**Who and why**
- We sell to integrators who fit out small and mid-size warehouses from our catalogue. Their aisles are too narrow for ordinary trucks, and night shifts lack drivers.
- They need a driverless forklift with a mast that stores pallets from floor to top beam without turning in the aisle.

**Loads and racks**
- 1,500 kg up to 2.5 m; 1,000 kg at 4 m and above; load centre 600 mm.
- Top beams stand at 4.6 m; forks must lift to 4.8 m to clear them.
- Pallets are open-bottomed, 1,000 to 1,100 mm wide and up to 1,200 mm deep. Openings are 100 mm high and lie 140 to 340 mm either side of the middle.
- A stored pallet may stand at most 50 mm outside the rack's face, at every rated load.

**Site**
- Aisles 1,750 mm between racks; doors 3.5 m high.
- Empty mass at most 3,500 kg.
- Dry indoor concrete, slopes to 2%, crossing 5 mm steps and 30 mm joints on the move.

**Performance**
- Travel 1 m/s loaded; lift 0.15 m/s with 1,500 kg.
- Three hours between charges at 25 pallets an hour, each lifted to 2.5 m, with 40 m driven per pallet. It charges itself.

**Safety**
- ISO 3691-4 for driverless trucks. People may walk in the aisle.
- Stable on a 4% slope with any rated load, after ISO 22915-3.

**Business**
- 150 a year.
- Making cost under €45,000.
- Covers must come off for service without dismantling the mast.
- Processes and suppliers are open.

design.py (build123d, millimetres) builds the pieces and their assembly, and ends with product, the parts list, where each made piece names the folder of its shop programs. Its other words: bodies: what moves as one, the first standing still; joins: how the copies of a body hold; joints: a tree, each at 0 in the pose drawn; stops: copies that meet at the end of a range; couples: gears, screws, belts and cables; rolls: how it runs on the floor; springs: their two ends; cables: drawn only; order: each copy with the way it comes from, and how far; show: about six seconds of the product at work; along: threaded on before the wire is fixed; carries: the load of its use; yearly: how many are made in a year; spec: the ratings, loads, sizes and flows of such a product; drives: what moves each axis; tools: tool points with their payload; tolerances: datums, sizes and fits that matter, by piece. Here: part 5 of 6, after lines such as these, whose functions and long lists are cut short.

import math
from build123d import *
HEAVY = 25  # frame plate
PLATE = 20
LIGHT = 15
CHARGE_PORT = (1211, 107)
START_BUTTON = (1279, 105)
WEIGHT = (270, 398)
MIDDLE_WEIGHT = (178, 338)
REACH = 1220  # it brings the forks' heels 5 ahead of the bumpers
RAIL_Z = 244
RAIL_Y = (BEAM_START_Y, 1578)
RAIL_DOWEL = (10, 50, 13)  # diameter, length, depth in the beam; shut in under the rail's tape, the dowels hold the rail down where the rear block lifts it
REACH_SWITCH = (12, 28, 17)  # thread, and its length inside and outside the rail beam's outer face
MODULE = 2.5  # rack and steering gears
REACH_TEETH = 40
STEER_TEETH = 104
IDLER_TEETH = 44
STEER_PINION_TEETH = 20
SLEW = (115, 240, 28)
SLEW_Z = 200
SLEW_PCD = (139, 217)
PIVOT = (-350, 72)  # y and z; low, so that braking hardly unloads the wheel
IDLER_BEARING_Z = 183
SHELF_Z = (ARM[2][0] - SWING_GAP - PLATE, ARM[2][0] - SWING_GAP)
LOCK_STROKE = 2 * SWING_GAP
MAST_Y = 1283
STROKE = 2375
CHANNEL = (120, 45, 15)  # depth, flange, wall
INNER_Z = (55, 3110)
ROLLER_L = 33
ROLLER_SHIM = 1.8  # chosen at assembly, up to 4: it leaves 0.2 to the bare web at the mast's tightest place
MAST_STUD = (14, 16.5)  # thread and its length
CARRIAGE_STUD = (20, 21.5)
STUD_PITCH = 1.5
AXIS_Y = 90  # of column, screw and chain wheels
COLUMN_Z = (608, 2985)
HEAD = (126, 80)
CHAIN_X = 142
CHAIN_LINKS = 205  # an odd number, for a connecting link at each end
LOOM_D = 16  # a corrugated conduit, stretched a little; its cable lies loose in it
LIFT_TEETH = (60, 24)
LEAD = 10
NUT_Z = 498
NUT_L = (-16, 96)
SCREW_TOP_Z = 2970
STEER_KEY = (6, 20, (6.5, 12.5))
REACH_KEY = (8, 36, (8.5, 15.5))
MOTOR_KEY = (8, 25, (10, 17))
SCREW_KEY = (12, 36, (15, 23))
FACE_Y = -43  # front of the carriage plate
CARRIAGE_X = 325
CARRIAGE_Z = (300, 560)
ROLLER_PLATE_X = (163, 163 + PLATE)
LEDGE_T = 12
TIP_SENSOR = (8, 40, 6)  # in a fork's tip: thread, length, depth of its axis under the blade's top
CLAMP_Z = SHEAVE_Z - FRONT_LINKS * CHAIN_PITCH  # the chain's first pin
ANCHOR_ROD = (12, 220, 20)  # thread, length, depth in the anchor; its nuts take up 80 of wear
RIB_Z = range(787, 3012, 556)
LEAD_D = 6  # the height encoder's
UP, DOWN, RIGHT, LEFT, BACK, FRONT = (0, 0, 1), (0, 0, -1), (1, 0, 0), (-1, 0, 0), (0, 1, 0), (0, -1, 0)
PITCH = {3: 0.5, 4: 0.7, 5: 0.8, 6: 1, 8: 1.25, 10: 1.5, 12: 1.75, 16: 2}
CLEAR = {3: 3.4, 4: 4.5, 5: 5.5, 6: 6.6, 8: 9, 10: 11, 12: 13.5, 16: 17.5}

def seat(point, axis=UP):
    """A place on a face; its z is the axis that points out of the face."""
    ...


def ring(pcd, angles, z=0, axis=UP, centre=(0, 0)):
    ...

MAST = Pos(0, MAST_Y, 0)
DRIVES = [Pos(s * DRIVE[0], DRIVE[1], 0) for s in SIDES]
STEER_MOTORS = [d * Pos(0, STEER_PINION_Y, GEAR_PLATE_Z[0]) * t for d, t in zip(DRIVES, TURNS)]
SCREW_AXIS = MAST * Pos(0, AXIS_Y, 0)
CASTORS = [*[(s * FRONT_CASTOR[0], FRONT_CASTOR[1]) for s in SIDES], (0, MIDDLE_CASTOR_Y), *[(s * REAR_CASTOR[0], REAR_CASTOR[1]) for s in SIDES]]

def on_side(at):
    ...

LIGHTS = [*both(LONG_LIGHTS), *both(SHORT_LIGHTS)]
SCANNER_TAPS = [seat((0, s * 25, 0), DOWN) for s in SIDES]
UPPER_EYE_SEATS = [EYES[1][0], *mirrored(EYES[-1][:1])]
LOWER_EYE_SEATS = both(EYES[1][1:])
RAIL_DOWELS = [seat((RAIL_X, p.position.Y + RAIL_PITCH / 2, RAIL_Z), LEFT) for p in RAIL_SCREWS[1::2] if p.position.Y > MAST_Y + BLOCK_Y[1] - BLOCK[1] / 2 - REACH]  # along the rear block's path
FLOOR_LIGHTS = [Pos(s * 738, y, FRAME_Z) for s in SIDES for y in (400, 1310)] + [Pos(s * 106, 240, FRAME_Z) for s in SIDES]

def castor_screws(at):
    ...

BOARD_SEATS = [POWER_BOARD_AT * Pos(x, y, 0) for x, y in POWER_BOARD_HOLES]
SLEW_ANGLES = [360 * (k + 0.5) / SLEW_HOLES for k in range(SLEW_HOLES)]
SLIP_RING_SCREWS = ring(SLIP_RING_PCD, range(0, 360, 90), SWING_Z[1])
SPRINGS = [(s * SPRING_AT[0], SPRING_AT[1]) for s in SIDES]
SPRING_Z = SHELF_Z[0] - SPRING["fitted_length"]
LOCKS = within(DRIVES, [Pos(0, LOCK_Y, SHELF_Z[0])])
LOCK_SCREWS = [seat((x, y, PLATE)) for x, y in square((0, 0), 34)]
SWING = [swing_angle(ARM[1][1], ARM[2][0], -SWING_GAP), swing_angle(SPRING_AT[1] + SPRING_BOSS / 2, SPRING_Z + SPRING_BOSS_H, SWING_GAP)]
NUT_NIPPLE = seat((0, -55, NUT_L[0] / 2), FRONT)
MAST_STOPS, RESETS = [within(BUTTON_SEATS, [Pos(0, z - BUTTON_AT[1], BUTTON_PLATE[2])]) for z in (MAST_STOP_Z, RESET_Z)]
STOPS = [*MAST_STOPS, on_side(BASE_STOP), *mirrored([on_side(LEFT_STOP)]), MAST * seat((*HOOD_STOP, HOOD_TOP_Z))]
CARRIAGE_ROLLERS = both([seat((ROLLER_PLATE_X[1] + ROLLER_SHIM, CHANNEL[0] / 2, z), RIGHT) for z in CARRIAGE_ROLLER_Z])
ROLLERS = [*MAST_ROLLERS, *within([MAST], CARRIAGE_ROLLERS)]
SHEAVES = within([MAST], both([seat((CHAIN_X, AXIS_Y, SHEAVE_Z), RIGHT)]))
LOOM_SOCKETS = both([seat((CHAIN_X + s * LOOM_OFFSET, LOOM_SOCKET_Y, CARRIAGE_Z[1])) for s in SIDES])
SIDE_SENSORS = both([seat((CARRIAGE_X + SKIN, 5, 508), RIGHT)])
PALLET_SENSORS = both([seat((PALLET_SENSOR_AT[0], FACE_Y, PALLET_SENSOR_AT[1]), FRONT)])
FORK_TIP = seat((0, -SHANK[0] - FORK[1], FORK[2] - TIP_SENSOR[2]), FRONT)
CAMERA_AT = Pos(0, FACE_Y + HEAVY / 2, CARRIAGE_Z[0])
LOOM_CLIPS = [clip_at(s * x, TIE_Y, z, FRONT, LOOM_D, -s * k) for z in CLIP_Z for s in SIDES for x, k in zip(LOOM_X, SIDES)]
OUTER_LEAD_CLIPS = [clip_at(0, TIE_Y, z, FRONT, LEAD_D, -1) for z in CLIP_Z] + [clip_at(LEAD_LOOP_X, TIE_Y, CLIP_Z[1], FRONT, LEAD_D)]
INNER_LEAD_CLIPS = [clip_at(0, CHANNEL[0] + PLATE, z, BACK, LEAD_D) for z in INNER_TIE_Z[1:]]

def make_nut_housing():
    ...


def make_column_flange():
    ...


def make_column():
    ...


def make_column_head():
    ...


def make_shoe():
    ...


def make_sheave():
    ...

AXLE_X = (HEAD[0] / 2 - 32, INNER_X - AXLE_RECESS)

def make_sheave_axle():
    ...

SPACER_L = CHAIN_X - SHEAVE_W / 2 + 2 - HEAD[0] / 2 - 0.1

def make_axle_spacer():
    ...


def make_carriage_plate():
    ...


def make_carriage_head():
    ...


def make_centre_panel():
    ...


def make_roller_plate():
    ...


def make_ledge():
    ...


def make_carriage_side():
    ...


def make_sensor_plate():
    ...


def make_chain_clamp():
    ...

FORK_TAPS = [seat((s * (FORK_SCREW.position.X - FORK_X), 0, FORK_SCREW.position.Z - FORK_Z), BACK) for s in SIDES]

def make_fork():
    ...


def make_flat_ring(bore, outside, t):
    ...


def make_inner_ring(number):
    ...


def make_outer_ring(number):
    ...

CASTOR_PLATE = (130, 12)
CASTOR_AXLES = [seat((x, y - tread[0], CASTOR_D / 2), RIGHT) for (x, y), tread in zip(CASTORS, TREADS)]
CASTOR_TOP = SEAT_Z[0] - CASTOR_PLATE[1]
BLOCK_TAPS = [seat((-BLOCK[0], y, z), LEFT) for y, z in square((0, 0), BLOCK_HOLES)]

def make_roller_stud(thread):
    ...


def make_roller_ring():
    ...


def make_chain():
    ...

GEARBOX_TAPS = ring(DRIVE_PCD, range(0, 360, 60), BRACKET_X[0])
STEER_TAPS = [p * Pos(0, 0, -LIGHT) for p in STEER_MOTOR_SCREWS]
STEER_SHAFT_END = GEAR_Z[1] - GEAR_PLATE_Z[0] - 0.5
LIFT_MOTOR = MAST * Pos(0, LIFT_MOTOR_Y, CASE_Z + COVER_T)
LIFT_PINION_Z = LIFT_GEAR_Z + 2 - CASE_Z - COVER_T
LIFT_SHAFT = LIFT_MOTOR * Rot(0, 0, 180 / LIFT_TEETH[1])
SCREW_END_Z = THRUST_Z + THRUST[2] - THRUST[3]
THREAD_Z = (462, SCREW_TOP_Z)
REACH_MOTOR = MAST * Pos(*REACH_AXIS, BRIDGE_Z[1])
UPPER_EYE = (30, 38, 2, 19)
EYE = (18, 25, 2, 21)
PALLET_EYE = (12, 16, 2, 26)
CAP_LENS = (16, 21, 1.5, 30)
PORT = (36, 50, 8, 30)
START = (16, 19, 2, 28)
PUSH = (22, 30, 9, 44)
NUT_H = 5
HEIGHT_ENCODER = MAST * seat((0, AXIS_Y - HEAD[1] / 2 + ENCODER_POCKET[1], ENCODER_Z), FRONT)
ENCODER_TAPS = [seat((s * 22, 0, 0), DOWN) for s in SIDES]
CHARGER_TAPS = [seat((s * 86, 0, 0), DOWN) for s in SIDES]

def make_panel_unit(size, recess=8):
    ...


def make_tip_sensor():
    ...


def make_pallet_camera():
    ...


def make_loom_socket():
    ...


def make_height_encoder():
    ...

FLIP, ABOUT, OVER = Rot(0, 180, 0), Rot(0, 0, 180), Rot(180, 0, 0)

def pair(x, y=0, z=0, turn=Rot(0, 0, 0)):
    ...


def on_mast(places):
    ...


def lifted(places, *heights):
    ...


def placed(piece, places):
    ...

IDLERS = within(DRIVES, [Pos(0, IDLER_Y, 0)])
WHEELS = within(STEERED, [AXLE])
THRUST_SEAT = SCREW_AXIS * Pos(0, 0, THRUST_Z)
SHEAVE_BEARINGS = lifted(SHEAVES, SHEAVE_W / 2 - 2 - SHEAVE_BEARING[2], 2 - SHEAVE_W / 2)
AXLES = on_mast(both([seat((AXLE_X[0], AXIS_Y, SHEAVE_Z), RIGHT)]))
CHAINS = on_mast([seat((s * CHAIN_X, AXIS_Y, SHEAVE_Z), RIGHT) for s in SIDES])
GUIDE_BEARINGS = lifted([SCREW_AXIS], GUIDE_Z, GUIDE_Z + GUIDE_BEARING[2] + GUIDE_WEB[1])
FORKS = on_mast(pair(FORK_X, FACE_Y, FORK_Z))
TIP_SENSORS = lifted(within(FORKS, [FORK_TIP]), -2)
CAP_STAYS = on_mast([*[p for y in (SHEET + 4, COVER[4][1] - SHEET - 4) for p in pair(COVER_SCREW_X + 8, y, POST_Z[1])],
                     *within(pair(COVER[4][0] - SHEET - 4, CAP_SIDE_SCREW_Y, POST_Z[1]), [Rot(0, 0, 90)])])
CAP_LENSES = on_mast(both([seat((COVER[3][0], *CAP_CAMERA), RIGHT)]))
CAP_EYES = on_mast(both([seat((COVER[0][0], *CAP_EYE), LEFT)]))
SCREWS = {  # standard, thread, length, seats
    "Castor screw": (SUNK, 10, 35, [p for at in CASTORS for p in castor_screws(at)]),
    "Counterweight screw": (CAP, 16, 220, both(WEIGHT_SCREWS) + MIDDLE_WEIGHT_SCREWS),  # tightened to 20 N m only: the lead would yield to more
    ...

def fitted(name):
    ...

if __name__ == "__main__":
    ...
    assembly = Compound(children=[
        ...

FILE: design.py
        *placed(make_shoe(), on_mast(pair(0, CHANNEL[0] / 2, INNER_Z[0] - 8, ABOUT))),  # Shoe
        SCREW_AXIS * Pos(0, 0, NUT_Z) * make_nut_housing(),  # Nut housing-1
        SCREW_AXIS * Pos(0, 0, COLUMN_Z[0]) * make_column(),  # Column-1
        SCREW_AXIS * Pos(0, 0, COLUMN_Z[0]) * make_column_flange(),  # Column flange-1
        SCREW_AXIS * make_column_head(),  # Column head-1
        HEIGHT_ENCODER * make_height_encoder(),  # Height encoder-1
        *placed(make_sheave_axle(), AXLES),  # Sheave axle
        *placed(make_axle_spacer(), lifted(AXLES, HEAD[0] / 2 - AXLE_X[0] + 0.05, CHAIN_X - SPACER_L / 2 - AXLE_X[0])),  # Axle spacer
        *placed(make_inner_ring(6306), SHEAVE_BEARINGS),  # Sheave inner ring
        *placed(make_outer_ring(6306), SHEAVE_BEARINGS),  # Sheave outer ring
        *placed(make_sheave(), SHEAVES),  # Sheave
        *placed(make_chain(), CHAINS),  # Chain

        MAST * Pos(0, FACE_Y, 0) * make_carriage_plate(),  # Carriage plate-1
        MAST * Pos(0, FACE_Y, CARRIAGE_Z[1]) * make_carriage_head(),  # Carriage head-1
        MAST * Pos(0, FACE_Y - PLATE / 2, CARRIAGE_Z[0] + 3) * make_centre_panel(),  # Centre panel-1
        *placed(make_roller_plate(), on_mast(pair(sum(ROLLER_PLATE_X) / 2))),  # Roller plate
        MAST * Pos(0, 0, CARRIAGE_Z[1] - LEDGE_T) * make_ledge(),  # Ledge-1
        *placed(make_carriage_side(), on_mast(pair(CARRIAGE_X - LEDGE_T / 2))),  # Carriage side
        *placed(make_sensor_plate(), on_mast(SIDE_SENSORS)),  # Sensor plate
        *placed(make_chain_clamp(), on_mast(pair(CHAIN_X, FACE_Y + HEAVY, CLAMP_Z))),  # Chain clamp
        *placed(make_flat_ring(CARRIAGE_STUD[0] + 1, 60, ROLLER_SHIM), lifted(on_mast(CARRIAGE_ROLLERS), -ROLLER_SHIM)),  # Carriage roller shim
        *placed(make_roller_stud(CARRIAGE_STUD), on_mast(CARRIAGE_ROLLERS)),  # Carriage roller stud
        *placed(make_roller_ring(), on_mast(CARRIAGE_ROLLERS)),  # Carriage roller ring
        *placed(make_loom_socket(), on_mast(LOOM_SOCKETS)),  # Loom socket
        *placed(make_fork(), FORKS),  # Fork
        *placed(make_tip_sensor(), TIP_SENSORS),  # Fork tip sensor
        *placed(make_panel_unit(PALLET_EYE, 3), on_mast(PALLET_SENSORS)),  # Pallet sensor
        MAST * CAMERA_AT * make_pallet_camera(),  # Pallet camera-1

        *fitted("Castor screw"),  # Castor screw
        *fitted("Counterweight screw"),  # Counterweight screw
        *fitted("Nose weight screw"),  # Nose weight screw
        *fitted("Tail weight screw"),  # Tail weight screw
        *fitted("Battery screw"),  # Battery screw
        *fitted("Base unit screw"),  # Base unit screw
        *fitted("Front scanner screw"),  # Front scanner screw
        *fitted("Rear scanner screw"),  # Rear scanner screw
        *fitted("Tail scanner screw"),  # Tail scanner screw
        *fitted("Energy chain screw"),  # Energy chain screw
        *fitted("Rack screw"),  # Rack screw
        *fitted("Rail screw"),  # Rail screw
        *fitted("Rail stop screw"),  # Rail stop screw
        *fitted("Slot panel screw"),  # Slot panel screw
        *fitted("Liner screw"),  # Liner screw
        *fitted("Strip screw"),  # Strip screw
        *fitted("Guide screw"),  # Guide screw
        *fitted("Guide foot screw"),  # Guide foot screw
        *fitted("Shell screw"),  # Shell screw
        *fitted("Tip screw"),  # Tip screw
        *fitted("Charger screw"),  # Charger screw
        *fitted("Light screw"),  # Light screw
        *fitted("Slew inner screw"),  # Slew inner screw
        *fitted("Slew outer screw"),  # Slew outer screw
        *fitted("Bracket screw"),  # Bracket screw
        *fitted("Slip ring screw"),  # Slip ring screw
        *fitted("Idler screw"),  # Idler screw
        *fitted("Gearbox screw"),  # Gearbox screw
        *fitted("Gear plate screw"),  # Gear plate screw
        *fitted("Steering motor screw"),  # Steering motor screw
        *fitted("Spring screw"),  # Spring screw
        *fitted("Lock screw"),  # Lock screw
        *fitted("Pinion screw"),  # Pinion screw
        *fitted("Block screw"),  # Block screw
        *fitted("Roller bracket screw"),  # Roller bracket screw
        *fitted("Wear pad screw"),  # Wear pad screw
        *fitted("Reach foot screw"),  # Reach foot screw
        *fitted("Guard screw"),  # Guard screw
        *fitted("Reach motor screw"),  # Reach motor screw
        *fitted("Case screw"),  # Case screw
        *fitted("Lift motor screw"),  # Lift motor screw
        *fitted("End screw"),  # End screw
        *fitted("Nut screw"),  # Nut screw
        *fitted("Column screw"),  # Column screw
        *fitted("Axle screw"),  # Axle screw
        *fitted("Encoder screw"),  # Encoder screw
        *fitted("Tie screw"),  # Tie screw
        *fitted("Clip screw"),  # Clip screw
        *fitted("Shoe screw"),  # Shoe screw
        *fitted("Mast stop screw"),  # Mast stop screw
        *fitted("Fork screw"),  # Fork screw
        *fitted("Camera screw"),  # Camera screw
        *fitted("Control plate screw"),  # Control plate screw
        *fitted("Mast unit screw"),  # Mast unit screw
        *fitted("Board screw"),  # Board screw
        *fitted("Hood screw"),  # Hood screw
        *fitted("Cover screw"),  # Cover screw
        *fitted("Cap screw"),  # Cap screw
        *fitted("Button plate screw"),  # Button plate screw
    ])


# ==== Product

def copies(name, count=1, first=1):
    return [f"{name}-{k}" for k in range(first, first + count)]


def ones(*names):
    return [f"{name}-1" for name in names]


def twos(*names):
    return [copy for name in names for copy in copies(name, 2)]


def screws(*names):
    return [copy for name in names for copy in copies(name, len(SCREWS[name][3]))]


def of_side(k, *names):
    """The right-hand (0) or left-hand (1) copies; a name may come with its number a side."""
    counts = [n if isinstance(n, tuple) else (n, len(SCREWS[n][3]) // 2 if n in SCREWS else 1) for n in names]
    return [copy for name, count in counts for copy in copies(name, count, k * count + 1)]


def xyz(vector):
    return [round(v, 4) for v in vector]


def way(place):
    return xyz(Plane(place).z_dir)


def made(material, finish, *names):
    return {name: {"folder": name.lower().replace(" ", "_"), "material": material, "finish": finish} for name in names}


def bought(name, material, finish, grams, threads=()):
    return {"bought": name, "material": material, "finish": finish, "grams": grams, **({"threads": list(threads)} if threads else {})}


def threads(places, d, depth, start=0, pitch=None, male=False):
    return [{"male": male, "d": d, "pitch": pitch or PITCH[d], "from": xyz((p * Pos(0, 0, -start)).position), "to": xyz((p * Pos(0, 0, -start - depth)).position)} for p in places]


def panel_unit(name, size, pitch, grams, finish="black plastic"):
    return bought(name, "pa6", finish, grams, threads([Pos()], size[0], min(size[3] - 1, 20), pitch=pitch, male=True))


def panel_nut(d, pitch):
    return bought(f"panel nut M{d} x {pitch}", "brass", "nickel", d // 2, threads([Pos()], d, NUT_H, pitch=pitch))


def key(size):
    return bought(f"parallel key DIN6885 A {size[0]} x {size[2][1] - size[2][0]:.0f} x {size[1]}, steel C45", "steel C45", "bright steel", round(size[0] * size[1] * (size[2][1] - size[2][0]) * 0.0073))


WHITE, GREY, PALE = "#f0f0f2 paint", "#3a3c40 paint", "#d9dadc paint"
S355, SHEET_STEEL = "structural steel S355", "steel DC01"
CASTOR = "swivel castor 110, four polyurethane discs 22.5 wide on bearings of their own, trail 20, top plate 130 x 130, 1200 kg rolling, 2000 kg standing"
REAR_CASTOR_UNIT = "swivel castor 110, six polyurethane discs 20 wide on bearings of their own, trail 36, top plate 130 x 130, 1600 kg rolling, 2600 kg standing"
MAST_ROLLER = "combined track roller 89 x 33, sealed, flange 60 and stud M14 x 1.5, 22 kN"
CARRIAGE_ROLLER = "combined track roller 89 x 33, sealed, flange 60 and stud M20 x 1.5, 42 kN"
SLEWING = "bolted crossed roller bearing 115 x 240 x 28, static 135 kN"
SLIP_RING_UNIT = "slip ring 108 x 45, sealed: three rings of 60 V 40 A, 100 A at peak, and eight of 2 A, with flying leads"
WHEEL_DRIVE = "wheel drive 200 x 80: servo motor 48 V 1.5 kW, planetary hub gearbox 25:1, spring brake 24 V 8 N m, encoder"
STEER_DRIVE = "servo gear motor 48 V 400 W, right-angle gearbox 40:1, absolute encoder"
REACH_DRIVE = "servo gear motor 48 V 750 W, planetary gearbox 50:1, hollow output 25, spring brake 24 V, absolute encoder"
LIFT_DRIVE = "servo motor 48 V 5 kW, 32 N m at 1500 rpm in S3 25 %, 2250 rpm at most, permanent-magnet brake 24 V 72 N m, absolute encoder"
BALL_SCREW = "heavy-duty ball screw and nut 50 x 10 with wipers and safety nut, thread 2508 long, 130 kN"
LOCK_JACK = "electric cylinder: motor 24 V 50 W with a self-locking screw, 3.5 kN, stroke 42, adjustable current switch and end switches"
STOP = "emergency stop button 22 mm, 40 mm head, twist release, 2 NC, one piece"
RESET_BUTTON = "push button 22 mm, momentary, raised, 1 NO, lit 24 V"
SWITCH = "battery main switch 60 V 200 A, snap-in"
CHARGING = "charging contact block 60 V 40 A, two poles"
CIRCLIP = {**bought("shaft circlip DIN 471 20 x 1.2, groove 19 x 1.3", "spring steel", "blackened spring steel", 1.3), "flexible": True}
BUMPER = "safety edge 21 x 20, self-adhesive, 24 V, made to shape"

PIECES = {
    **made(S355, GREY, "Base plate", "Right rail beam", "Left rail beam", "Spine", "Rear beam", "Bulkhead", "Partition", "Right front seat", "Left front seat", "Right rear seat", "Left rear seat",
           "Middle seat", "Nose post", "Strip post", "Pivot lug", "Spring shelf", "Scanner shelf", "Home stop", "Wall stop", "Right guide bar", "Left guide bar", "Thrust key", "Deck strip", "Middle strip",
           "Swing plate", "Spring arm", "Swing cheek", "Gear plate", "Wheel bracket", "Bracket foot",
           "Right cheek", "Left cheek", "Cable arm", "Stop dog", "Bridge", "Right outer upright", "Left outer upright", "Post", "Outer tie", "Top tie", "Cover rib", "Cap stay",
           "Roller bracket", "Mast stop", "Reach foot", "Right inner upright", "Left inner upright", "Lip", "Inner tie", "Stop lug", "Carriage stop", "Top bridge", "Tie block", "Tie plate",
           "Shoe", "Nut housing", "Column flange", "Column", "Column head", "Carriage plate", "Carriage head", "Centre panel", "Roller plate", "Ledge", "Carriage side", "Chain clamp"),
    **made("mild steel S235", GREY, "Weight washer", "Nose weight", "Right tail weight", "Left tail weight", "Side weight"),
    "Counterweight": bought(f"lead plate {WEIGHT[0]} x {WEIGHT[1]} x {HEAVY}, cut to size, with two holes {CLEAR[16]}", "lead", GREY, 30200),
    "Middle counterweight": bought(f"lead plate {MIDDLE_WEIGHT[0]} x {MIDDLE_WEIGHT[1]} x {HEAVY}, cut to size, with a notch and two holes {CLEAR[16]}", "lead", GREY, 15600),
    **made("mild steel S235", WHITE, "Tip boss"),
    **made(S355, WHITE, "Rail stop"),
    **made("mild steel S235", "blackened steel", "Spring sleeve"),
    **made(SHEET_STEEL, WHITE, "Right wall", "Left wall", "Lid", "Front bevel", "Rear bevel", "Right slot panel", "Left slot panel", "Outward liner", "Inward liner", "Middle shell",
           "Middle nose", "Rear cover", "Right mast cover", "Left mast cover"),
    **made(SHEET_STEEL, GREY, "Hood", "Back panel", "Pinion guard", "Tyre guard", "Sensor plate"),
    **made(SHEET_STEEL, "bright steel", "Bearing shim"),
    **made("mild steel S235", "ground steel", "Block shim"),
    **made("aluminium 6061-T6", PALE, "Pallet guide", "Ported guide"),
    **made("aluminium 6061-T6", "aluminium", "Gear case", "Case cover"),
    **made("mild steel S235", GREY, "Control plate"),
    **made("aluminium 5052-H32", GREY, "Button plate"),
    **made("aluminium 5052-H32", PALE, "Guide foot"),
    **made("phosphor bronze", "bronze", "Wear pad"),
    **made("steel C45", "blackened steel", "Idler stud", "Pivot pin", "Spring cup", "Shaft washer", "Screw washer", "Sheave", "Sheave axle", "Axle spacer"),
    **made("alloy steel 42CrMo4", "blackened steel", "Reach shaft", "Chain anchor"),
    **made("steel C45", "steel", "Rack"),
    **made("alloy steel 42CrMo4", "steel", "Steering gear", "Idler", "Steering pinion", "Reach pinion", "Lift gear", "Lift pinion"),
    **made("spring steel", "spring steel", "Wheel spring"),
    **made("acetal (POM)", "white plastic", "Guide bush"),
    **made("acrylic", "#19d3ff plastic", "Long lens", "Short lens"),
    **made("PA12", "#303134 plastic", "Right cap", "Left cap"),
    **made("FR4", "green", "Light board", "Power board"),
    **{name: {"bought": f"{standard} M{d}x{length}"} for name, (standard, d, length, _) in SCREWS.items()},
    **{f"{use} {side} ring": {"bought": f"BEARING {number}"} for use, number in (("Guide", 6804), ("Reach", 6205)) for side in ("inner", "outer")},
    "Idler inner ring": bought("ball bearing 6304-2RS, 20 x 52 x 15", "bearing steel 100Cr6", "ground steel", 48),
    "Idler outer ring": bought("ball bearing 6304-2RS, 20 x 52 x 15", "bearing steel 100Cr6", "ground steel", 100),
    "Sheave inner ring": bought("ball bearing 6306-2RS, 30 x 72 x 19", "bearing steel 100Cr6", "ground steel", 110),
    "Sheave outer ring": bought("ball bearing 6306-2RS, 30 x 72 x 19", "bearing steel 100Cr6", "ground steel", 240),
    "Thrust cup": bought("single-row tapered roller bearing 31308 A", "bearing steel 100Cr6", "ground steel", 238),
    "Thrust cone": bought("single-row tapered roller bearing 31308 A", "bearing steel 100Cr6", "ground steel", 482),
    "Steady cup": bought("single-row tapered roller bearing 30210 A", "bearing steel 100Cr6", "ground steel", 170),
    "Steady cone": bought("single-row tapered roller bearing 30210 A", "bearing steel 100Cr6", "ground steel", 370),
    "Slew inner ring": bought(SLEWING, "bearing steel 100Cr6", "ground steel", 2830, threads(ring(SLEW_PCD[0], SLEW_ANGLES, SLEW[2]), 8, SLEW[2])),
    "Slew outer ring": bought(SLEWING, "bearing steel 100Cr6", "ground steel", 3970),
    "Slip ring stator": bought(SLIP_RING_UNIT, "aluminium", "black paint", 480, threads(SLIP_RING_SCREWS, 4, 12, LIGHT)),
    "Slip ring rotor": bought(SLIP_RING_UNIT, "pa6", "black plastic", 260),
    "Pivot bush": bought("wrapped composite bush 20 x 23 x 15", "mild steel strip with sintered bronze and PTFE lining", "tin-plated steel", 11),
    "Shaft seal": bought("rotary shaft seal 50 x 72 x 8, type A, nbr", "rubber", "black rubber", 37),
    "End cap": bought("sealing end cap 75 x 7, rubber on a steel cup, nbr", "rubber", "black rubber", 32),
    "Cup shim": bought("shim ring DIN 988 70 x 90 x 0.5", "spring steel", "bright steel", 10),
    "Grease nipple": bought("cone-head grease nipple M6 x 1, straight, 7 across flats", "steel", "zinc steel", 3, threads([Pos()], 6, 5.5, male=True)),
    "Anchor nut": {"bought": "ISO4032 M12"},
    "Anchor rod": bought(f"threaded rod M12 x {ANCHOR_ROD[1]}, class 10.9", "steel", "blackened steel", 160, threads([Pos()], *ANCHOR_ROD[:2], male=True)),
    "Anchor washer": bought("rubber washer 12.5 x 24 x 3", "rubber NBR", "black rubber", 1),
    "Load sensor": bought("ring load sensor for M12, 20 kN, 100 kN to break, two channels, 24 V 0.5 W", "stainless steel", "stainless steel", 40),
    **{f"{use} roller shim": bought(f"shim washers {d + 1} x 60, a pack of {ROLLER_SHIM}", "spring steel", "bright steel", 36) for use, (d, _) in (("Mast", MAST_STUD), ("Carriage", CARRIAGE_STUD))},
    **{f"{use} clip": bought(f"screw-on cable clip for {d} mm, hole 5.5", "pa6", "black plastic", 1 + d // 8) for use, d in (("Loom", LOOM_D), ("Lead", LEAD_D))},
    **{f"{use} circlip": CIRCLIP for use in ("Pivot", "Idler", "Screw")},
    "Steering key": key(STEER_KEY), "Reach key": key(REACH_KEY), "Motor key": key(MOTOR_KEY), "Screw key": key(SCREW_KEY),
    "Case dowel": {"bought": "ISO2338 8x24"},
    "Bracket dowel": {"bought": "ISO2338 6x24"},
    "Clinch nut": {"bought": "CLINCH M4"},
    "Standoff": bought("hexagon standoff M3 x 10, male and female", "brass", "nickel", 2, threads([Pos()], 3, 7) + threads([Pos()], 3, 5.5, 10, male=True)),
    "Rail": bought(f"roller profile rail 45, blackened, {RAIL_Y[1] - RAIL_Y[0]} long, pilot-drilled for dowels", "bearing steel", "blackened steel", 17280),
    "Rail dowel": bought(f"hardened dowel pin {RAIL_DOWEL[0]} m6 x {RAIL_DOWEL[1]}, steel, ISO 8735, with pulling thread and air flat", "hardened steel, 60 HRC", "ground steel", 29),
    "Rail tape": bought("cover strip for roller profile rail 45, self-adhesive", "stainless steel", "blackened steel", 183),
    "Rail block": bought("carriage for roller profile rail 45, sealed, 93 kN", "bearing steel", "blackened steel", 3600, threads(BLOCK_TAPS, 10, 23)),
    "Mast roller stud": bought(MAST_ROLLER, "bearing steel", "blackened steel", 560, threads([Pos()], *MAST_STUD, pitch=STUD_PITCH, male=True)),
    "Mast roller ring": bought(MAST_ROLLER, "bearing steel", "bright steel", 860),
    "Carriage roller stud": bought(CARRIAGE_ROLLER, "bearing steel", "blackened steel", 590, threads([Pos()], *CARRIAGE_STUD, pitch=STUD_PITCH, male=True)),
    "Carriage roller ring": bought(CARRIAGE_ROLLER, "bearing steel", "bright steel", 860),
    "Castor plate": bought(CASTOR, "steel", "black paint", 1900, threads(castor_screws((0, 0)), 10, CASTOR_PLATE[1], HEAVY)),
    "Castor fork": bought(CASTOR, "steel", "black paint", 2500),
    "Castor wheels": bought(CASTOR, "polyurethane on steel", "black rubber", 4400),
    "Rear castor plate": bought(REAR_CASTOR_UNIT, "steel", "black paint", 1900, threads(castor_screws((0, 0)), 10, CASTOR_PLATE[1], HEAVY)),
    "Rear castor fork": bought(REAR_CASTOR_UNIT, "steel", "black paint", 2600),
    "Rear castor wheels": bought(REAR_CASTOR_UNIT, "polyurethane on steel", "black rubber", 5800),
    "Chain": bought(f"roller chain 16B-1, simplex, {CHAIN_LINKS} pitches, with a cottered connecting link at each end, of a matched pair", "steel", "bright steel", 14110),
    "Fork": bought("forged fork arm to ISO 2330, 170 x 40 x 1070, hardened and tempered, 1250 kg at 600, with a welded hook, bored from tip to heel", "alloy steel 42CrMo4", GREY, 73000,
                   threads(FORK_TAPS, 16, 28) + threads([FORK_TIP], TIP_SENSOR[0], TIP_SENSOR[1] + 2, pitch=1)),
    "Ball screw": bought(BALL_SCREW, "bearing steel", "bright steel", 36000, threads([seat((0, 0, SCREW_TOP_Z))], 50, THREAD_Z[1] - THREAD_Z[0], pitch=LEAD, male=True) + threads([seat((0, 0, SCREW_END_Z + 0.5), DOWN)], 12, 28)),
    "Ball nut": bought(BALL_SCREW, "bearing steel", "grey steel", 2300, threads([seat((0, 0, NUT_L[1]))], 50, NUT_L[1] - NUT_L[0], pitch=LEAD) + threads([NUT_NIPPLE], 6, 8)),
    "Safety nut": bought(BALL_SCREW, "phosphor bronze", "bronze", 360),
    "Lock jack": bought(LOCK_JACK, "aluminium", "black paint", 900, threads(LOCK_SCREWS, 6, 12, PLATE)),
    "Lock rod": bought(LOCK_JACK, "steel", "bright steel", 220),
    "Energy chain end": bought("end bracket of an energy chain 32 x 25, 25 x 20 inside, radius 50, 800 long", "pa6", "black plastic", 6),
    "Tyre": bought(WHEEL_DRIVE, "polyurethane", "#b5482a plastic", 700),
    "Wheel hub": bought(WHEEL_DRIVE, "steel", "black paint", 5200),
    "Hub gearbox": bought(WHEEL_DRIVE, "steel", "black paint", 9000, threads(GEARBOX_TAPS, 8, 18)),
    "Travel motor": bought(WHEEL_DRIVE, "aluminium", "black paint", 6800),
    "Steering motor": bought(STEER_DRIVE, "aluminium", "black paint", 4200, threads(STEER_TAPS, 6, 14)),
    "Steering shaft": bought(STEER_DRIVE, "steel", "bright steel", 230, threads([seat((0, 0, STEER_SHAFT_END))], 8, 19)),
    "Reach motor": bought(REACH_DRIVE, "aluminium", "black paint", 7600),
    "Reach output": bought(REACH_DRIVE, "steel", "bright steel", 450),
    "Lift motor": bought(LIFT_DRIVE, "aluminium", "black paint", 19000),
    "Lift brake": bought(LIFT_DRIVE, "steel", "black paint", 4200),
    "Lift encoder": bought(LIFT_DRIVE, "aluminium", "black plastic", 250),
    "Lift shaft": bought(LIFT_DRIVE, "steel", "bright steel", 650, threads([seat((0, 0, LIFT_PINION_Z + 7.5), DOWN)], 8, 19)),
    **{f"{use} grommet": bought("edge grommet for 6 mm plate, self-adhesive, cut to length", "rubber EPDM", "black rubber", grams) for use, grams in (("Lead", 15), ("Loom", 10))},
    "Buffer": bought("rubber buffer 20 x 12, stud M6", "rubber", "black rubber", 9, threads([Pos()], 6, 10, male=True)),
    **{f"{name} bumper": bought(BUMPER, "rubber EPDM", "#1f2022 rubber", grams) for name, grams in (("Right tip", 170), ("Left tip", 170), ("Right side", 1050), ("Left side", 1050), ("Right middle", 175), ("Left middle", 175))},
    "Battery": bought("lithium iron phosphate battery 51.2 V 100 Ah, 200 A, with protection, thermistors, CAN and two lifting eyes", "steel", "#2b4a7a paint", 46000),
    "Wheel driver": bought("two-axis servo driver 48 V, 90 A and 30 A peak, brake output, safe torque off, CANopen", "aluminium", "black paint", 900),
    "Lift driver": bought("servo driver 48 V, 125 A, 250 A peak, link output with 25 A fuse, brake chopper, brake output, safe torque off, CANopen", "aluminium", "black paint", 2600),
    "Reach driver": bought("servo driver 48 V, 20 A, 60 A peak, brake output, safe torque off, CANopen", "aluminium", "black paint", 700),
    "Brake resistor": bought("brake resistor 0.9 ohm, 60 V, 300 W, 3.5 kW for 15 s, aluminium case, with thermal switch", "aluminium", "aluminium", 1050),
    "Safety controller": bought("safety controller 24 V 8 W, 20 inputs, 4 analogue inputs, 4 outputs, CANopen Safety", "pc", "yellow plastic", 450),
    "Computer": bought("navigation computer 24 V 40 W with gyroscope, CAN and WLAN", "aluminium", "grey paint", 1500),
    "Converter": bought("DC converter 48 V to 24 V, 20 A, with bus hub and a fuse on each output", "aluminium", "aluminium", 1100),
    "Contactor box": bought("power box 80 V: contactor 200 A with 24 V coil, mirror contact and precharge, two interlocked two-pole charging relays, fuses 200 A, 2 x 63 A, 2 x 50 A and 15 A, 0 V bar, two safety inputs", "pa6", "black plastic", 1250),
    "Leg module": bought("safety input and output module 24 V 3 W, 12 ports", "pa6", "yellow plastic", 260),
    "Loom socket": bought("fitting for 16 mm corrugated conduit, with cable grip, stud M12 x 1", "brass", "black plastic", 22, threads([Pos()], 12, 10, pitch=1, male=True)),
    "Safety scanner": bought("safety laser scanner 24 V 4 W, 275 degrees", "pc", "black plastic", 450, threads(SCANNER_TAPS, 6, 12)),
    "Floor camera": bought("floor code camera 24 V 5 W", "aluminium", "black paint", 260),
    "Height encoder": bought("draw-wire encoder 24 V, 2.5 m, absolute, CANopen", "aluminium", "black paint", 420, threads(ENCODER_TAPS, 5, 14)),
    "Limit switch": bought("inductive limit switch 24 V, cube head on M12 x 1", "pa6", "black plastic", 25, threads([Pos()], 12, 12, pitch=1, male=True)),
    "Reach switch": bought("inductive limit switch 24 V, M12 x 1, range 4", "brass", "nickel", 25, threads([Pos()], REACH_SWITCH[0], sum(REACH_SWITCH[1:]), -REACH_SWITCH[2], pitch=1, male=True)),
    "Floor light": bought("LED floor light 24 V 2 W, blue, self-adhesive", "pc", "#19a8ff plastic", 20),
    "Tip scanner": panel_unit("time-of-flight obstacle sensor M30, 24 V 2 W", UPPER_EYE, 1.5, 45),
    "Light sensor": panel_unit("photoelectric sensor M18, 24 V 0.5 W", EYE, 1, 20),
    "Pallet sensor": panel_unit("photoelectric sensor M12, background suppression 60, 24 V 0.5 W", PALLET_EYE, 1, 12),
    "Fork tip sensor": bought("photoelectric sensor M8 x 1, range 150, 24 V 0.5 W", "stainless steel", "black plastic", 10, threads([Pos()], *TIP_SENSOR[:2], pitch=1, male=True)),
    "Pallet camera": bought("depth camera 24 V 4 W, 140 x 24 x 22", "aluminium", "black paint", 120),
    "Cap camera": panel_unit("rack camera M16, 24 V 2 W", CAP_LENS, 1, 18),
    "Charging socket": panel_unit("charging socket M36, 60 V 40 A, two poles", PORT, 1.5, 70),
    "Start button": panel_unit("push button 16 mm, momentary, flush, 1 NO, 24 V", START, 1, 14, "stainless steel"),
    "Stop button": panel_unit(STOP, PUSH, 1.5, 45),
    "Stop button head": bought(STOP, "pa6", "#d3141c plastic", 14),
    "Stop legend": bought("legend plate for a 22 mm emergency stop, 56 x 76", "abs", "#f2c411 plastic", 20),
    "Reset button": panel_unit(RESET_BUTTON, PUSH, 1.5, 40, "#12552b plastic"),
    "Reset button head": bought(RESET_BUTTON, "pc", "#f7a80d plastic", 5),
    "Tip scanner nut": panel_nut(UPPER_EYE[0], 1.5), "Light sensor nut": panel_nut(EYE[0], 1), "Cap camera nut": panel_nut(CAP_LENS[0], 1),
    "Charging socket nut": panel_nut(PORT[0], 1.5), "Start button nut": panel_nut(START[0], 1), "Button nut": panel_nut(PUSH[0], 1.5), "Reach switch nut": panel_nut(REACH_SWITCH[0], 1),
    "Main switch": bought(SWITCH, "pa6", "black plastic", 190),
    "Main switch handle": bought(SWITCH, "pa6", "#c4201c plastic", 10),
    "Charging block": bought(CHARGING, "phenolic laminate", "#6e2112 plastic", 230, threads(CHARGER_TAPS, 5, 7)),
    "Charging contact": bought(CHARGING, "brass", "brass", 65),
}

HANDS = ("right", "left")
ROLLER_NAMES = [f"{hand} {name} roller" for name in ("top", "low") for hand in HANDS] + [f"{hand} {name} carriage roller" for hand in HANDS for name in ("lower", "upper")]
ROLLER_ON = 2 * ["trolley"] + 2 * ["inner mast"] + 4 * ["carriage"]
TROLLEY_FRAME = [*ones("Right cheek", "Left cheek", "Cable arm", "Bridge", "Right outer upright", "Left outer upright", "Top tie"), *twos("Post", "Stop dog"), *copies("Outer tie", 3),
                 *copies("Cover rib", 2 * len(RIB_Z)), *copies("Cap stay", len(CAP_STAYS)), *copies("Thrust key", 4)]
OUTER_CLIPS = [*copies("Loom clip", len(LOOM_CLIPS)), *copies("Lead clip", len(OUTER_LEAD_CLIPS) + 1)]
INNER_CLIPS = copies("Lead clip", len(INNER_LEAD_CLIPS), len(OUTER_LEAD_CLIPS) + 2)
CLIP_SCREWS = screws("Clip screw")[:len(OUTER_CLIPS)], screws("Clip screw")[len(OUTER_CLIPS):]
ROLLER_RINGS = [*copies("Mast roller ring", 4), *copies("Carriage roller ring", 4)]
CASTOR_PARTS = {part: [*copies(f"Castor {part}", 3), *copies(f"Rear castor {part}", 2)] for part in ("plate", "fork", "wheels")}
BODIES = {
    "base": ["Base plate-1"],
    "trolley": [*TROLLEY_FRAME, *copies("Rail block", 4), *copies("Block shim", 4), *copies("Anchor nut", 8), *OUTER_CLIPS, *CLIP_SCREWS[0], "Energy chain end-2", *copies("Energy chain screw", 2, 3),
                *twos("Chain anchor", "Anchor rod", "Anchor washer", "Load sensor", "Roller bracket", "Wear pad", "Mast roller shim", "Mast roller stud", "Mast stop", "Pinion guard", "Case dowel", "Lead grommet", "Loom grommet",
                      "Cap camera", "Cap camera nut", "Button plate", "Reset button", "Reset button head"),
                *ones("Limit switch", "Brake resistor", "End cap", "Cup shim", "Grease nipple", "Reach foot", "Reach outer ring", "Reach motor", "Gear case", "Case cover", "Thrust cup", "Steady cup", "Shaft seal", "Lift motor", "Lift brake", "Lift encoder",
                      "Control plate", "Lift driver", "Reach driver", "Safety controller", "Computer", "Power board", "Hood", "Back panel", "Right mast cover", "Left mast cover",
                      "Right cap", "Left cap"),
                *[f"{name}-{k}" for name in ("Stop legend", "Stop button", "Stop button head", "Button nut") for k in (1, 2, 5)], *copies("Button nut", 2, 6),
                *copies("Standoff", len(BOARD_SEATS)), *copies("Clinch nut", 8), *copies("Light sensor", 2, 3), *copies("Light sensor nut", 2, 3),
                *screws("Wear pad screw", "Block screw", "Roller bracket screw", "Reach foot screw", "Guard screw", "Reach motor screw", "Case screw", "Lift motor screw", "Mast stop screw", "Control plate screw",
                        "Mast unit screw", "Board screw", "Hood screw", "Cover screw", "Cap screw", "Button plate screw")],
    "reach shaft": [*ones("Reach shaft", "Reach pinion", "Reach inner ring", "Reach output"), *twos("Reach key"), "Shaft washer-3", "Pinion screw-3"],
    "lift shaft": [*ones("Lift shaft", "Lift pinion", "Motor key"), "Shaft washer-4", "Pinion screw-4"],
    "ball screw": [*ones("Ball screw", "Lift gear", "Screw key", "Thrust cone", "Steady cone", "Screw washer", "End screw", "Screw circlip"), *twos("Guide inner ring")],
    "guide bush": ["Guide bush-1", *twos("Guide outer ring")],
    "inner mast": [*ones("Right inner upright", "Left inner upright", "Top bridge", "Nut housing", "Column flange", "Column", "Column head", "Ball nut", "Safety nut", "Height encoder"), *copies("Inner tie", 3),
                   *twos("Lip", "Stop lug", "Carriage stop", "Tie plate", "Shoe", "Sheave axle"), *INNER_CLIPS, *CLIP_SCREWS[1],
                   *twos("Chain"),
                   *copies("Tie block", 4), *copies("Axle spacer", 4), *copies("Sheave inner ring", 4), *copies("Mast roller stud", 2, 3), *copies("Mast roller shim", 2, 3), "Grease nipple-2",
                   *screws("Nut screw", "Column screw", "Axle screw", "Encoder screw", "Tie screw", "Shoe screw")],
    "carriage": [*ones("Carriage plate", "Carriage head", "Centre panel", "Ledge", "Pallet camera"), *twos("Roller plate", "Carriage side", "Sensor plate", "Chain clamp", "Fork", "Fork tip sensor", "Pallet sensor"),
                 *copies("Carriage roller stud", 4), *copies("Carriage roller shim", 4), *copies("Loom socket", 4), *copies("Light sensor", 2, 5), *copies("Light sensor nut", 2, 5), *screws("Fork screw", "Camera screw")],
    **{name: [copy] for name, copy in zip(ROLLER_NAMES, ROLLER_RINGS)},
    **{f"castor {k}": [copy] for k, copy in enumerate(CASTOR_PARTS["fork"], 1)},
    **{f"castor wheels {k}": [copy] for k, copy in enumerate(CASTOR_PARTS["wheels"], 1)},
}
for k, hand in enumerate(HANDS):
    BODIES |= {
        f"{hand} swing": of_side(k, "Swing plate", "Spring arm", ("Swing cheek", 2), ("Pivot bush", 2), ("Spring cup", 2), ("Spring sleeve", 2), "Spring screw", "Gear plate", "Gear plate screw", "Steering motor", "Steering motor screw",
                                 "Idler stud", "Idler screw", "Idler inner ring", "Idler circlip", "Bearing shim", "Slew inner ring", "Slew inner screw", "Slip ring stator", "Slip ring screw"),
        f"{hand} steering": of_side(k, "Slew outer ring", "Slew outer screw", "Steering gear", "Bracket screw", ("Bracket dowel", 2), "Wheel bracket", "Bracket foot", "Tyre guard", "Slip ring rotor", "Gearbox screw", "Hub gearbox", "Travel motor"),
        f"{hand} wheel": of_side(k, "Wheel hub", "Tyre"),
        f"{hand} lock": of_side(k, "Lock rod"),
        f"{hand} idler": of_side(k, "Idler", "Idler outer ring"),
        f"{hand} steering shaft": of_side(k, "Steering shaft", "Steering key", "Steering pinion", "Shaft washer", ("Pinion screw", 1)),
        f"{hand} sheave": of_side(k, "Sheave", ("Sheave outer ring", 2)),
    }


def joined(how, one, others):
    return [[one, other, how] for other in others]


def paired(how, first, second):
    return [[a, b, how] for a, b in zip(first, second)]

RAIL_BEAMS = ones("Right rail beam", "Left rail beam")
BUMPERS = [f"{hand} {name} bumper-1" for name in ("tip", "middle", "side") for hand in ("Right", "Left")]
JOINS = [
    *joined("weld", "Base plate-1", [*RAIL_BEAMS, *twos("Spine", "Partition"), *copies("Bulkhead", 6), *copies("Pivot lug", 4), *copies("Wall stop", 4)[::2], *ones("Rear beam", "Nose post", "Side weight")]),
    *joined("weld", "Rear beam-1", [*RAIL_BEAMS, *twos("Spine", "Home stop"), *ones("Right rear seat", "Left rear seat")]),
    *joined("weld", "Middle seat-1", [*twos("Spine"), *ones("Partition", "Nose post", "Strip post")]),
    ["Middle shell-1", "Middle nose-1", "weld"], ["Left wall-1", "Tip boss-1", "weld"],
    *joined("glue", "Base plate-1", [*BUMPERS, *copies("Floor light", len(FLOOR_LIGHTS))]),
    *joined("glue", "Control plate-1", twos("Lead grommet", "Loom grommet")),
    ["Right wall-1", "Main switch-1", "snap"],
    *paired("glue", twos("Rail"), twos("Rail tape")),
    *paired("snap", twos("Pivot pin", "Idler stud") + ["Ball screw-1"], twos("Pivot circlip", "Idler circlip") + ["Screw circlip-1"]),
    ["Right cheek-1", "Cable arm-1", "weld"],
    *joined("press", "Guide bush-1", twos("Guide outer ring")),
    *joined("press", "Gear case-1", [*twos("Case dowel"), *ones("Thrust cup", "End cap")]),
    *joined("press", "Case cover-1", ones("Steady cup", "Shaft seal")),
    *joined("press", "Ball screw-1", [*ones("Thrust cone", "Steady cone"), *twos("Guide inner ring")]),
    ["Reach foot-1", "Reach outer ring-1", "press"], ["Reach shaft-1", "Reach inner ring-1", "press"],
    *joined("weld", "Column-1", [*ones("Column flange", "Column head"), *copies("Inner tie", 3)]), ["Top bridge-1", "Column head-1", "weld"],
    *[[f"Inner tie-{2 + k // 2}", copy, "weld"] for k, copy in enumerate(copies("Tie block", 4))],
    *joined("weld", "Carriage plate-1", [*ones("Carriage head", "Centre panel", "Ledge"), *twos("Roller plate", "Carriage side", "Chain clamp")]),
]
for k, hand in enumerate(("Right", "Left")):
    bulkheads, n = [f"Bulkhead-{2 * j + k + 1}" for j in range(3)], k + 1
    JOINS += [
        *joined("weld", RAIL_BEAMS[k], [*bulkheads, f"{hand} front seat-1"]),
        *joined("press", RAIL_BEAMS[k], of_side(k, ("Rail dowel", len(RAIL_DOWELS)))),
        *joined("weld", f"Spine-{n}", twos("Partition")),
        *joined("weld", bulkheads[0], [f"{hand} front seat-1", *of_side(k, ("Pivot lug", 2)), f"Wall stop-{2 * n}"]),
        [bulkheads[1], f"Spring shelf-{n}", "weld"], *joined("weld", bulkheads[2], [f"{hand} rear seat-1", f"Scanner shelf-{n}"]),
        *joined("weld", f"{hand} wall-1", of_side(k, "Lid", "Front bevel", "Rear bevel")),
        *joined("weld", f"Lid-{n}", of_side(k, "Front bevel", "Rear bevel")),
        *joined("glue", f"{hand} wall-1", of_side(k, ("Long lens", 2), "Short lens")),
        *joined("weld", f"Swing plate-{n}", of_side(k, ("Swing cheek", 2), "Spring arm")), *joined("weld", f"Wheel bracket-{n}", of_side(k, "Bracket foot", "Tyre guard")),
        *joined("press", f"Steering gear-{n}", of_side(k, ("Bracket dowel", 2))),
        *paired("press", of_side(k, ("Swing cheek", 2), "Idler"), of_side(k, ("Pivot bush", 2), "Idler outer ring")),
        [f"Idler stud-{n}", f"Idler inner ring-{n}", "press"], [f"Pivot lug-{3 * k + 1}", f"Pivot pin-{n}", "press"],
        *joined("press", f"Sheave-{n}", of_side(k, ("Sheave outer ring", 2))),
        *joined("press", f"{hand} mast cover-1", of_side(k, ("Clinch nut", 4))),
        *joined("weld", f"{hand} cheek-1", [f"{hand} outer upright-1", "Bridge-1", f"Post-{n}", f"Stop dog-{n}", *copies("Thrust key", 4)[k::2]]),
        *joined("weld", f"Post-{n}", [f"{hand} outer upright-1", *copies("Outer tie", 3), "Top tie-1", *copies("Cover rib", 2 * len(RIB_Z))[k::2]]),
        *joined("weld", f"Cover rib-{2 * len(RIB_Z) - 1 + k}", copies("Cap stay", len(CAP_STAYS))[k::2]),
        *joined("weld", f"{hand} inner upright-1", [f"Lip-{n}", f"Carriage stop-{n}", "Top bridge-1"]),
        *joined("weld", f"Lip-{n}", [*copies("Inner tie", 3), f"Stop lug-{n}", "Top bridge-1"]),
    ]


def hinge(name, on, place, moves=None, **more):
    return {"name": name, "type": "hinge", "on": on, "moves": moves or name, "at": xyz(place.position), "axis": way(place), **more}


def slide(name, on, moves, at, axis, travel):
    return {"name": name, "type": "slide", "on": on, "moves": moves, "at": list(at), "axis": list(axis), "range": [0, travel]}


def along_x(place):
    return seat(tuple(place.position), RIGHT)


def couple(follows, drive, ratio, between, **more):
    return {"follows": follows, "drive": drive, "ratio": ratio, "between": between, **more}


JOINTS = [
    slide("reach", "base", "trolley", (0, MAST_Y, RAIL_Z), FRONT, REACH),
    slide("mast", "trolley", "inner mast", (0, MAST_Y + AXIS_Y, NUT_Z), UP, STROKE),
    slide("carriage", "inner mast", "carriage", (0, MAST_Y + CHANNEL[0] / 2, CARRIAGE_Z[0]), UP, STROKE),
    hinge("reach shaft", "trolley", REACH_MOTOR),
    hinge("ball screw", "trolley", THRUST_SEAT),
    hinge("guide bush", "ball screw", GUIDE_BEARINGS[1]),
    hinge("lift shaft", "trolley", LIFT_MOTOR),
    *[hinge(name, on, along_x(place * Pos(0, 0, ROLLER_L / 2))) for name, on, place in zip(ROLLER_NAMES, ROLLER_ON, ROLLERS)],
    *[hinge(f"castor {k}", "base", Pos(*at, CASTOR_TOP)) for k, at in enumerate(CASTORS, 1)],
    *[hinge(f"castor wheels {k}", f"castor {k}", axle) for k, axle in enumerate(CASTOR_AXLES, 1)],
]
COUPLES = [
    couple("reach shaft", "reach", 360 / (math.pi * MODULE * REACH_TEETH), ["Reach pinion-1", "Rack-1"]),
    couple("ball screw", "mast", -360 / LEAD, ["Ball screw-1", "Ball nut-1"], unit=True),
    couple("lift shaft", "ball screw", -LIFT_TEETH[0] / LIFT_TEETH[1], ["Lift pinion-1", "Lift gear-1"]),
    {"follows": "carriage", "drive": "mast", "ratio": 1, "cable": True},
]
STOPS_MET = [
    {"joint": "reach", "at": 0, "between": ["Right cheek-1", "Buffer-1"]}, {"joint": "reach", "at": REACH, "between": ["Stop dog-1", "Buffer-2"]},
    {"joint": "mast", "at": 0, "between": ["Stop lug-1", "Bridge-1"]}, {"joint": "mast", "at": STROKE, "between": ["Stop lug-1", "Mast stop-1"]},
    {"joint": "carriage", "at": 0, "between": ["Roller plate-1", "Shoe-1"]}, {"joint": "carriage", "at": STROKE, "between": ["Roller plate-1", "Carriage stop-1"]},
]
POWERED = [
    {"joint": "reach", "by": ["Reach motor-1", "Reach output-1"], "rated": 2150, "peak": 6400, "speed": 250, "brake": True},
    {"joint": "mast", "by": ["Lift motor-1", "Lift shaft-1"], "rated": 43000, "peak": 86000, "speed": 150, "brake": True},  # with empty forks; 100 mm a second under the rated load
]
COIL_SPRINGS = []
for k, hand in enumerate(HANDS):
    n = k + 1
    JOINTS += [
        hinge(f"{hand} swing", "base", along_x(DRIVES[k] * Pos(0, *PIVOT)), range=SWING, holds_by="load"),  # its springs press the wheel on the floor, which sets it
        # The jack stops on the spring arm, wherever that stands; it needs its whole stroke only with the wheel right up
        {**slide(f"{hand} lock", "base", f"{hand} lock", xyz(LOCKS[k].position), UP, LOCK_STROKE), "after": {f"{hand} swing": SWING[1]}},
        hinge(f"{hand} steering", f"{hand} swing", DRIVES[k] * Pos(0, 0, SLEW_Z + SLEW[2] / 2), range=[-100, 100]),
        hinge(f"{hand} wheel", f"{hand} steering", along_x(WHEELS[k])),
        hinge(f"{hand} idler", f"{hand} swing", IDLERS[k] * Pos(0, 0, IDLER_BEARING_Z + 7)),
        hinge(f"{hand} steering shaft", f"{hand} swing", STEER_MOTORS[k]),
        hinge(f"{hand} sheave", "inner mast", CHAINS[k]),
    ]
    COUPLES += [
        couple(f"{hand} idler", f"{hand} steering", -STEER_TEETH / IDLER_TEETH, [f"Idler-{n}", f"Steering gear-{n}"]),
        couple(f"{hand} steering shaft", f"{hand} idler", -IDLER_TEETH / STEER_PINION_TEETH, [f"Steering pinion-{n}", f"Idler-{n}"]),
    ]
    STOPS_MET += [{"joint": f"{hand} swing", "at": at, "between": [copy, f"Spring shelf-{n}"]} for at, copy in zip(SWING, (f"Spring arm-{n}", f"Spring cup-{2 * n}"))]
    STOPS_MET += [{"joint": f"{hand} lock", "at": at, "between": of_side(k, "Lock rod", "Lock jack")} for at in (0, LOCK_STROKE)]
    POWERED += [
        {"joint": f"{hand} wheel", "by": [f"Travel motor-{n}", f"Wheel hub-{n}"], "rated": 113, "peak": 280, "speed": 720, "brake": True},
        {"joint": f"{hand} steering", "by": [f"Steering motor-{n}", f"Steering shaft-{n}"], "rated": 200, "peak": 500, "speed": 85},
        {"joint": f"{hand} lock", "by": of_side(k, "Lock jack", "Lock rod"), "rated": 3500, "peak": 4500, "speed": 6, "brake": True},
    ]
    COIL_SPRINGS += [{"copy": copy, "from": [f"{hand} swing", xyz((DRIVES[k] * Pos(*at, SPRING_Z)).position)], "to": ["base", xyz((DRIVES[k] * Pos(*at, SHELF_Z[0])).position)]}
                     for copy, at in zip(of_side(k, ("Wheel spring", 2)), SPRINGS)]


def put(what, source=UP, travel=300, **more):
    return {"put": [what] if isinstance(what, str) else list(what), "from": list(source), "travel": travel, **more}


def each(what, source=UP, travel=300):
    return [put(copy, source, travel) for copy in what]


def via(what, *path):
    return {"put": [what] if isinstance(what, str) else list(what), "path": [list(move) for move in path]}


def tighten(name, only=None, beyond=2):
    """A step for each direction in which these screws go in."""
    ways = {}
    for copy, place in zip(screws(name), SCREWS[name][3]):
        if only is None or copy in only:
            ways.setdefault(tuple(way(place)), []).append(copy)
    return [put(what, source, SCREWS[name][2] + beyond) for source, what in ways.items()]


def group(name, *steps):
    return {"group": name, "steps": list(steps)}


def first(what):
    return {"put": [what] if isinstance(what, str) else list(what)}


def back(direction):
    return [-v for v in direction]


def through_panel(unit, nut, place, length=60):
    return [put(unit, way(place), length), put(nut, back(way(place)), length - 20)]


def drive_unit(k):
    n, out, hand = k + 1, (RIGHT, LEFT)[k], HANDS[k]
    mine = lambda name: tighten(name, of_side(k, name))
    return [
        put(of_side(k, "Lock jack", "Lock rod"), DOWN, 180), *mine("Lock screw"),
        group(f"{hand} bracket", first(f"Wheel bracket-{n}"), put(f"Bracket foot-{n}", UP, 30), put(f"Tyre guard-{n}", UP, 10)),
        group(f"{hand} steering gear", first(f"Steering gear-{n}"), put(of_side(k, ("Bracket dowel", 2)), DOWN, 15)),
        group(f"{hand} wheel unit", first(of_side(k, "Hub gearbox", "Wheel hub", "Tyre")), via(f"@{hand} bracket", (9 * out[0], 0, 0), (0, 0, 200)), *mine("Gearbox screw"),
              put(f"@{hand} steering gear", UP, 50), *mine("Bracket screw"), put(f"Travel motor-{n}", out, 70), put(of_side(k, "Slew inner ring", "Slew outer ring"), UP, 20), *mine("Slew outer screw"), put(f"Bearing shim-{n}", UP, 20)),
        group(f"{hand} idler", first(f"Idler-{n}"), put(of_side(k, "Idler inner ring", "Idler outer ring"), DOWN, 25)),
        group(f"{hand} steering drive", first(of_side(k, "Steering motor", "Steering shaft")), put(f"Gear plate-{n}", UP, 50), *mine("Steering motor screw"), put(f"Steering key-{n}", out, 10),
              put(f"Steering pinion-{n}", UP, 30), put(f"Shaft washer-{n}", UP, 10), *tighten("Pinion screw", [f"Pinion screw-{n}"])),
        group(f"{hand} drive unit", first(f"Swing plate-{n}"), put(of_side(k, ("Swing cheek", 2), "Spring arm"), DOWN, 20), put(of_side(k, ("Pivot bush", 2)), RIGHT, 20), put(f"Idler stud-{n}", DOWN, 20), *mine("Idler screw"),
              put(f"@{hand} idler", DOWN, 30), put(f"Idler circlip-{n}", DOWN, 10), put(f"@{hand} steering drive", DOWN, 60), *mine("Gear plate screw"),
              put(of_side(k, "Slip ring stator", "Slip ring rotor"), DOWN, 30), *mine("Slip ring screw"), put(f"@{hand} wheel unit", DOWN, 80), *mine("Slew inner screw")),
        put(f"@{hand} drive unit"), put(f"Pivot pin-{n}", out, 220), put(f"Pivot circlip-{n}", back(out), 10),
        put(of_side(k, ("Wheel spring", 2)), DOWN, 200), put(of_side(k, ("Spring sleeve", 2)), DOWN, 220), put(of_side(k, ("Spring cup", 2)), DOWN, 110), *mine("Spring screw"),
    ]


def rollers(use, places, start):
    return [step for k, place in enumerate(places, start) for step in (put(f"{use} roller shim-{k}", way(place), 5), put([f"{use} roller stud-{k}", f"{use} roller ring-{k}"], way(place), 25))]


def sheave(k):
    n, out, hand = k + 1, (RIGHT, LEFT)[k], HANDS[k]
    bearing = lambda j, source: put([f"Sheave {side} ring-{2 * k + j}" for side in ("inner", "outer")], source, 30)
    return [
        group(f"{hand} sheave", first(f"Sheave-{n}"), bearing(1, out), put(f"Axle spacer-{2 * n}", back(out), 70), bearing(2, back(out)), put(f"Axle spacer-{2 * n - 1}", back(out), 10)),
        put(f"@{hand} sheave", FRONT, 180), put(f"Sheave axle-{n}", out, 210),
    ]


def anchor(k):
    n, nuts = k + 1, of_side(k, ("Anchor nut", 4))
    return [
        group(f"{HANDS[k]} anchor", first(f"Chain anchor-{n}"), put(f"Anchor rod-{n}", DOWN, 25), put(nuts[0], DOWN, 210), put(nuts[1], DOWN, 115), put(f"Anchor washer-{n}", DOWN, 105)),
        put(f"@{HANDS[k]} anchor", UP, 100), *each([f"Load sensor-{n}", *nuts[2:]], DOWN, 50),
    ]


def stop_button(k):
    """The k-th emergency stop, counted from 0, with its legend."""
    n = k + 1
    return [put(f"Stop legend-{n}", way(STOPS[k]), 10), *through_panel([f"Stop button-{n}", f"Stop button head-{n}"], f"Button nut-{n}", STOPS[k])]


def mast_cover(k):
    n, out, hand = k + 1, (RIGHT, LEFT)[k], HANDS[k]
    return [
        group(f"{hand} mast cover", first(f"{hand.title()} mast cover-1"), put(of_side(k, ("Clinch nut", 4)), back(out), 10)), put(f"@{hand} mast cover", UP, 2850),
        group(f"{hand} button plate", first(f"Button plate-{n}"), *stop_button(k), *through_panel(of_side(k, "Reset button", "Reset button head"), f"Button nut-{len(STOPS) + n}", RESETS[k])),
        put(f"@{hand} button plate", out, 60),
    ]


def leg_shell(k):
    n, hand, lights = k + 1, ("Right", "Left")[k], [2 * k, 2 * k + 1, 4 + k]
    steps = [first(f"Lid-{n}"), put(f"{hand} wall-1", DOWN, 30), *each(of_side(k, "Front bevel", "Rear bevel"), UP, 50)]
    for j, lens_copy in zip(lights, of_side(k, ("Long lens", 2), "Short lens")):
        inward = back(way(LIGHTS[j]))
        steps += [put(lens_copy, inward, 15), put(f"Light board-{j + 1}", inward, 15), *tighten("Light screw", copies("Light screw", 2, 2 * j + 1))]
    steps += [*through_panel(f"Tip scanner-{n}", f"Tip scanner nut-{n}", UPPER_EYE_SEATS[k], 40), *through_panel(f"Light sensor-{n}", f"Light sensor nut-{n}", LOWER_EYE_SEATS[k], 40)]
    if k == 0:
        steps += [put(["Charging block-1", *twos("Charging contact")], RIGHT, 30), *tighten("Charger screw"), put(ones("Main switch", "Main switch handle"), RIGHT, 50),
                  *through_panel("Charging socket-1", "Charging socket nut-1", on_side(CHARGE_PORT)), *through_panel("Start button-1", "Start button nut-1", on_side(START_BUTTON))]
    else:
        steps.insert(2, put("Tip boss-1", BACK, 20))
    return [group(f"{HANDS[k]} shell", *steps, *stop_button(2 + k)), put(f"@{HANDS[k]} shell", (RIGHT, LEFT)[k], 450)]


def mast_cap(k):
    n, hand = k + 1, ("Right", "Left")[k]
    return [group(f"{HANDS[k]} cap", first(f"{hand} cap-1"), *through_panel(f"Cap camera-{n}", f"Cap camera nut-{n}", CAP_LENSES[k]),
                  *through_panel(f"Light sensor-{n + 2}", f"Light sensor nut-{n + 2}", CAP_EYES[k], 45)), put(f"@{HANDS[k]} cap", UP, 80)]


RIBS = copies("Cover rib", 2 * len(RIB_Z))
MAST_STEPS = [
    first("Right cheek-1"), put(ones("Cable arm", "Stop dog"), RIGHT, 20), put("Right outer upright-1", LEFT, 20), put("Post-1", RIGHT, 80), put("Bridge-1", LEFT, 20), put("Left outer upright-1", FRONT, 200),
    put("Left cheek-1", LEFT, 20), put("Stop dog-2", LEFT, 20), put("Post-2", LEFT, 80), put([*copies("Outer tie", 3), "Top tie-1"], BACK, 20),
    put(RIBS[::2], RIGHT, 20), put(RIBS[1::2], LEFT, 20), put(copies("Cap stay", len(CAP_STAYS)), UP, 20),
    put("Energy chain end-2", UP, 30), *tighten("Energy chain screw", copies("Energy chain screw", 2, 3)),
    *[put(copies(name, 4)[k::2], out, 60) for name in ("Thrust key", "Block shim", "Rail block") for k, out in enumerate((RIGHT, LEFT))], *tighten("Block screw", beyond=55),
    put(["Limit switch-1", *OUTER_CLIPS[:-1]], FRONT, 200), *tighten("Clip screw", CLIP_SCREWS[0][:-1]),
    *anchor(0), *anchor(1),
    group("reach shaft", first("Reach foot-1"), put(ones("Reach inner ring", "Reach outer ring"), UP, 25), put("Reach shaft-1", UP, 50), via("Reach key-1", (4.5, 0, 0), (0, 0, -50)), put("Reach key-2", RIGHT, 10),
          put("Reach pinion-1", DOWN, 50), put("Shaft washer-3", DOWN, 15), *tighten("Pinion screw", ["Pinion screw-3"]), put("Pinion guard-1", BACK, 10), put("Pinion guard-2", FRONT, 10), *tighten("Guard screw")),
    put("@reach shaft", DOWN, 340), *tighten("Reach foot screw"), via(ones("Reach motor", "Reach output"), (0, 0, 45), (0, 200, 0)), *tighten("Reach motor screw", beyond=270),
    group("case cover", first("Case cover-1"), put(ones("Shaft seal", "Grease nipple"), UP, 15), put("Cup shim-1", DOWN, 30), put("Steady cup-1", DOWN, 30)),
    group("gear case", first("Gear case-1"), put("Thrust cup-1", UP, 80), put(twos("Case dowel"), UP, 20), put("End cap-1", DOWN, 10)),
    group("guide bush", first("Guide bush-1"), put(ones("Guide inner ring", "Guide outer ring"), DOWN, 10), put(["Guide inner ring-2", "Guide outer ring-2"], UP, 10)),
    group("lift screw", first(ones("Ball screw", "Ball nut", "Safety nut")), put("Grease nipple-2", FRONT, 10), put("Nut housing-1", UP, 2520), *tighten("Nut screw"), put("@guide bush", UP, 35), put("Screw circlip-1", UP, 10),
          put("@case cover", DOWN, 110), put("Steady cone-1", DOWN, 100), put("Screw key-1", RIGHT, 10), put("Lift gear-1", DOWN, 80), put("Thrust cone-1", DOWN, 30),
          put("Screw washer-1", DOWN, 10), *tighten("End screw"), put("@gear case", DOWN, 100)),
    put("@lift screw", FRONT, 350), *tighten("Case screw"),
    group("lift motor", first(ones("Lift motor", "Lift brake", "Lift encoder", "Lift shaft")), put("Motor key-1", way(LIFT_SHAFT * seat((0, 0, 0), RIGHT)), 10), put("Lift pinion-1", DOWN, 45),
          put("Shaft washer-4", DOWN, 15), *tighten("Pinion screw", ["Pinion screw-4"])),
    via("@lift motor", (0, 0, 70), (0, 200, 0)), *tighten("Lift motor screw"),
    group("column", first("Column-1"), put("Column head-1", UP, 20), put("Column flange-1", DOWN, 20)),
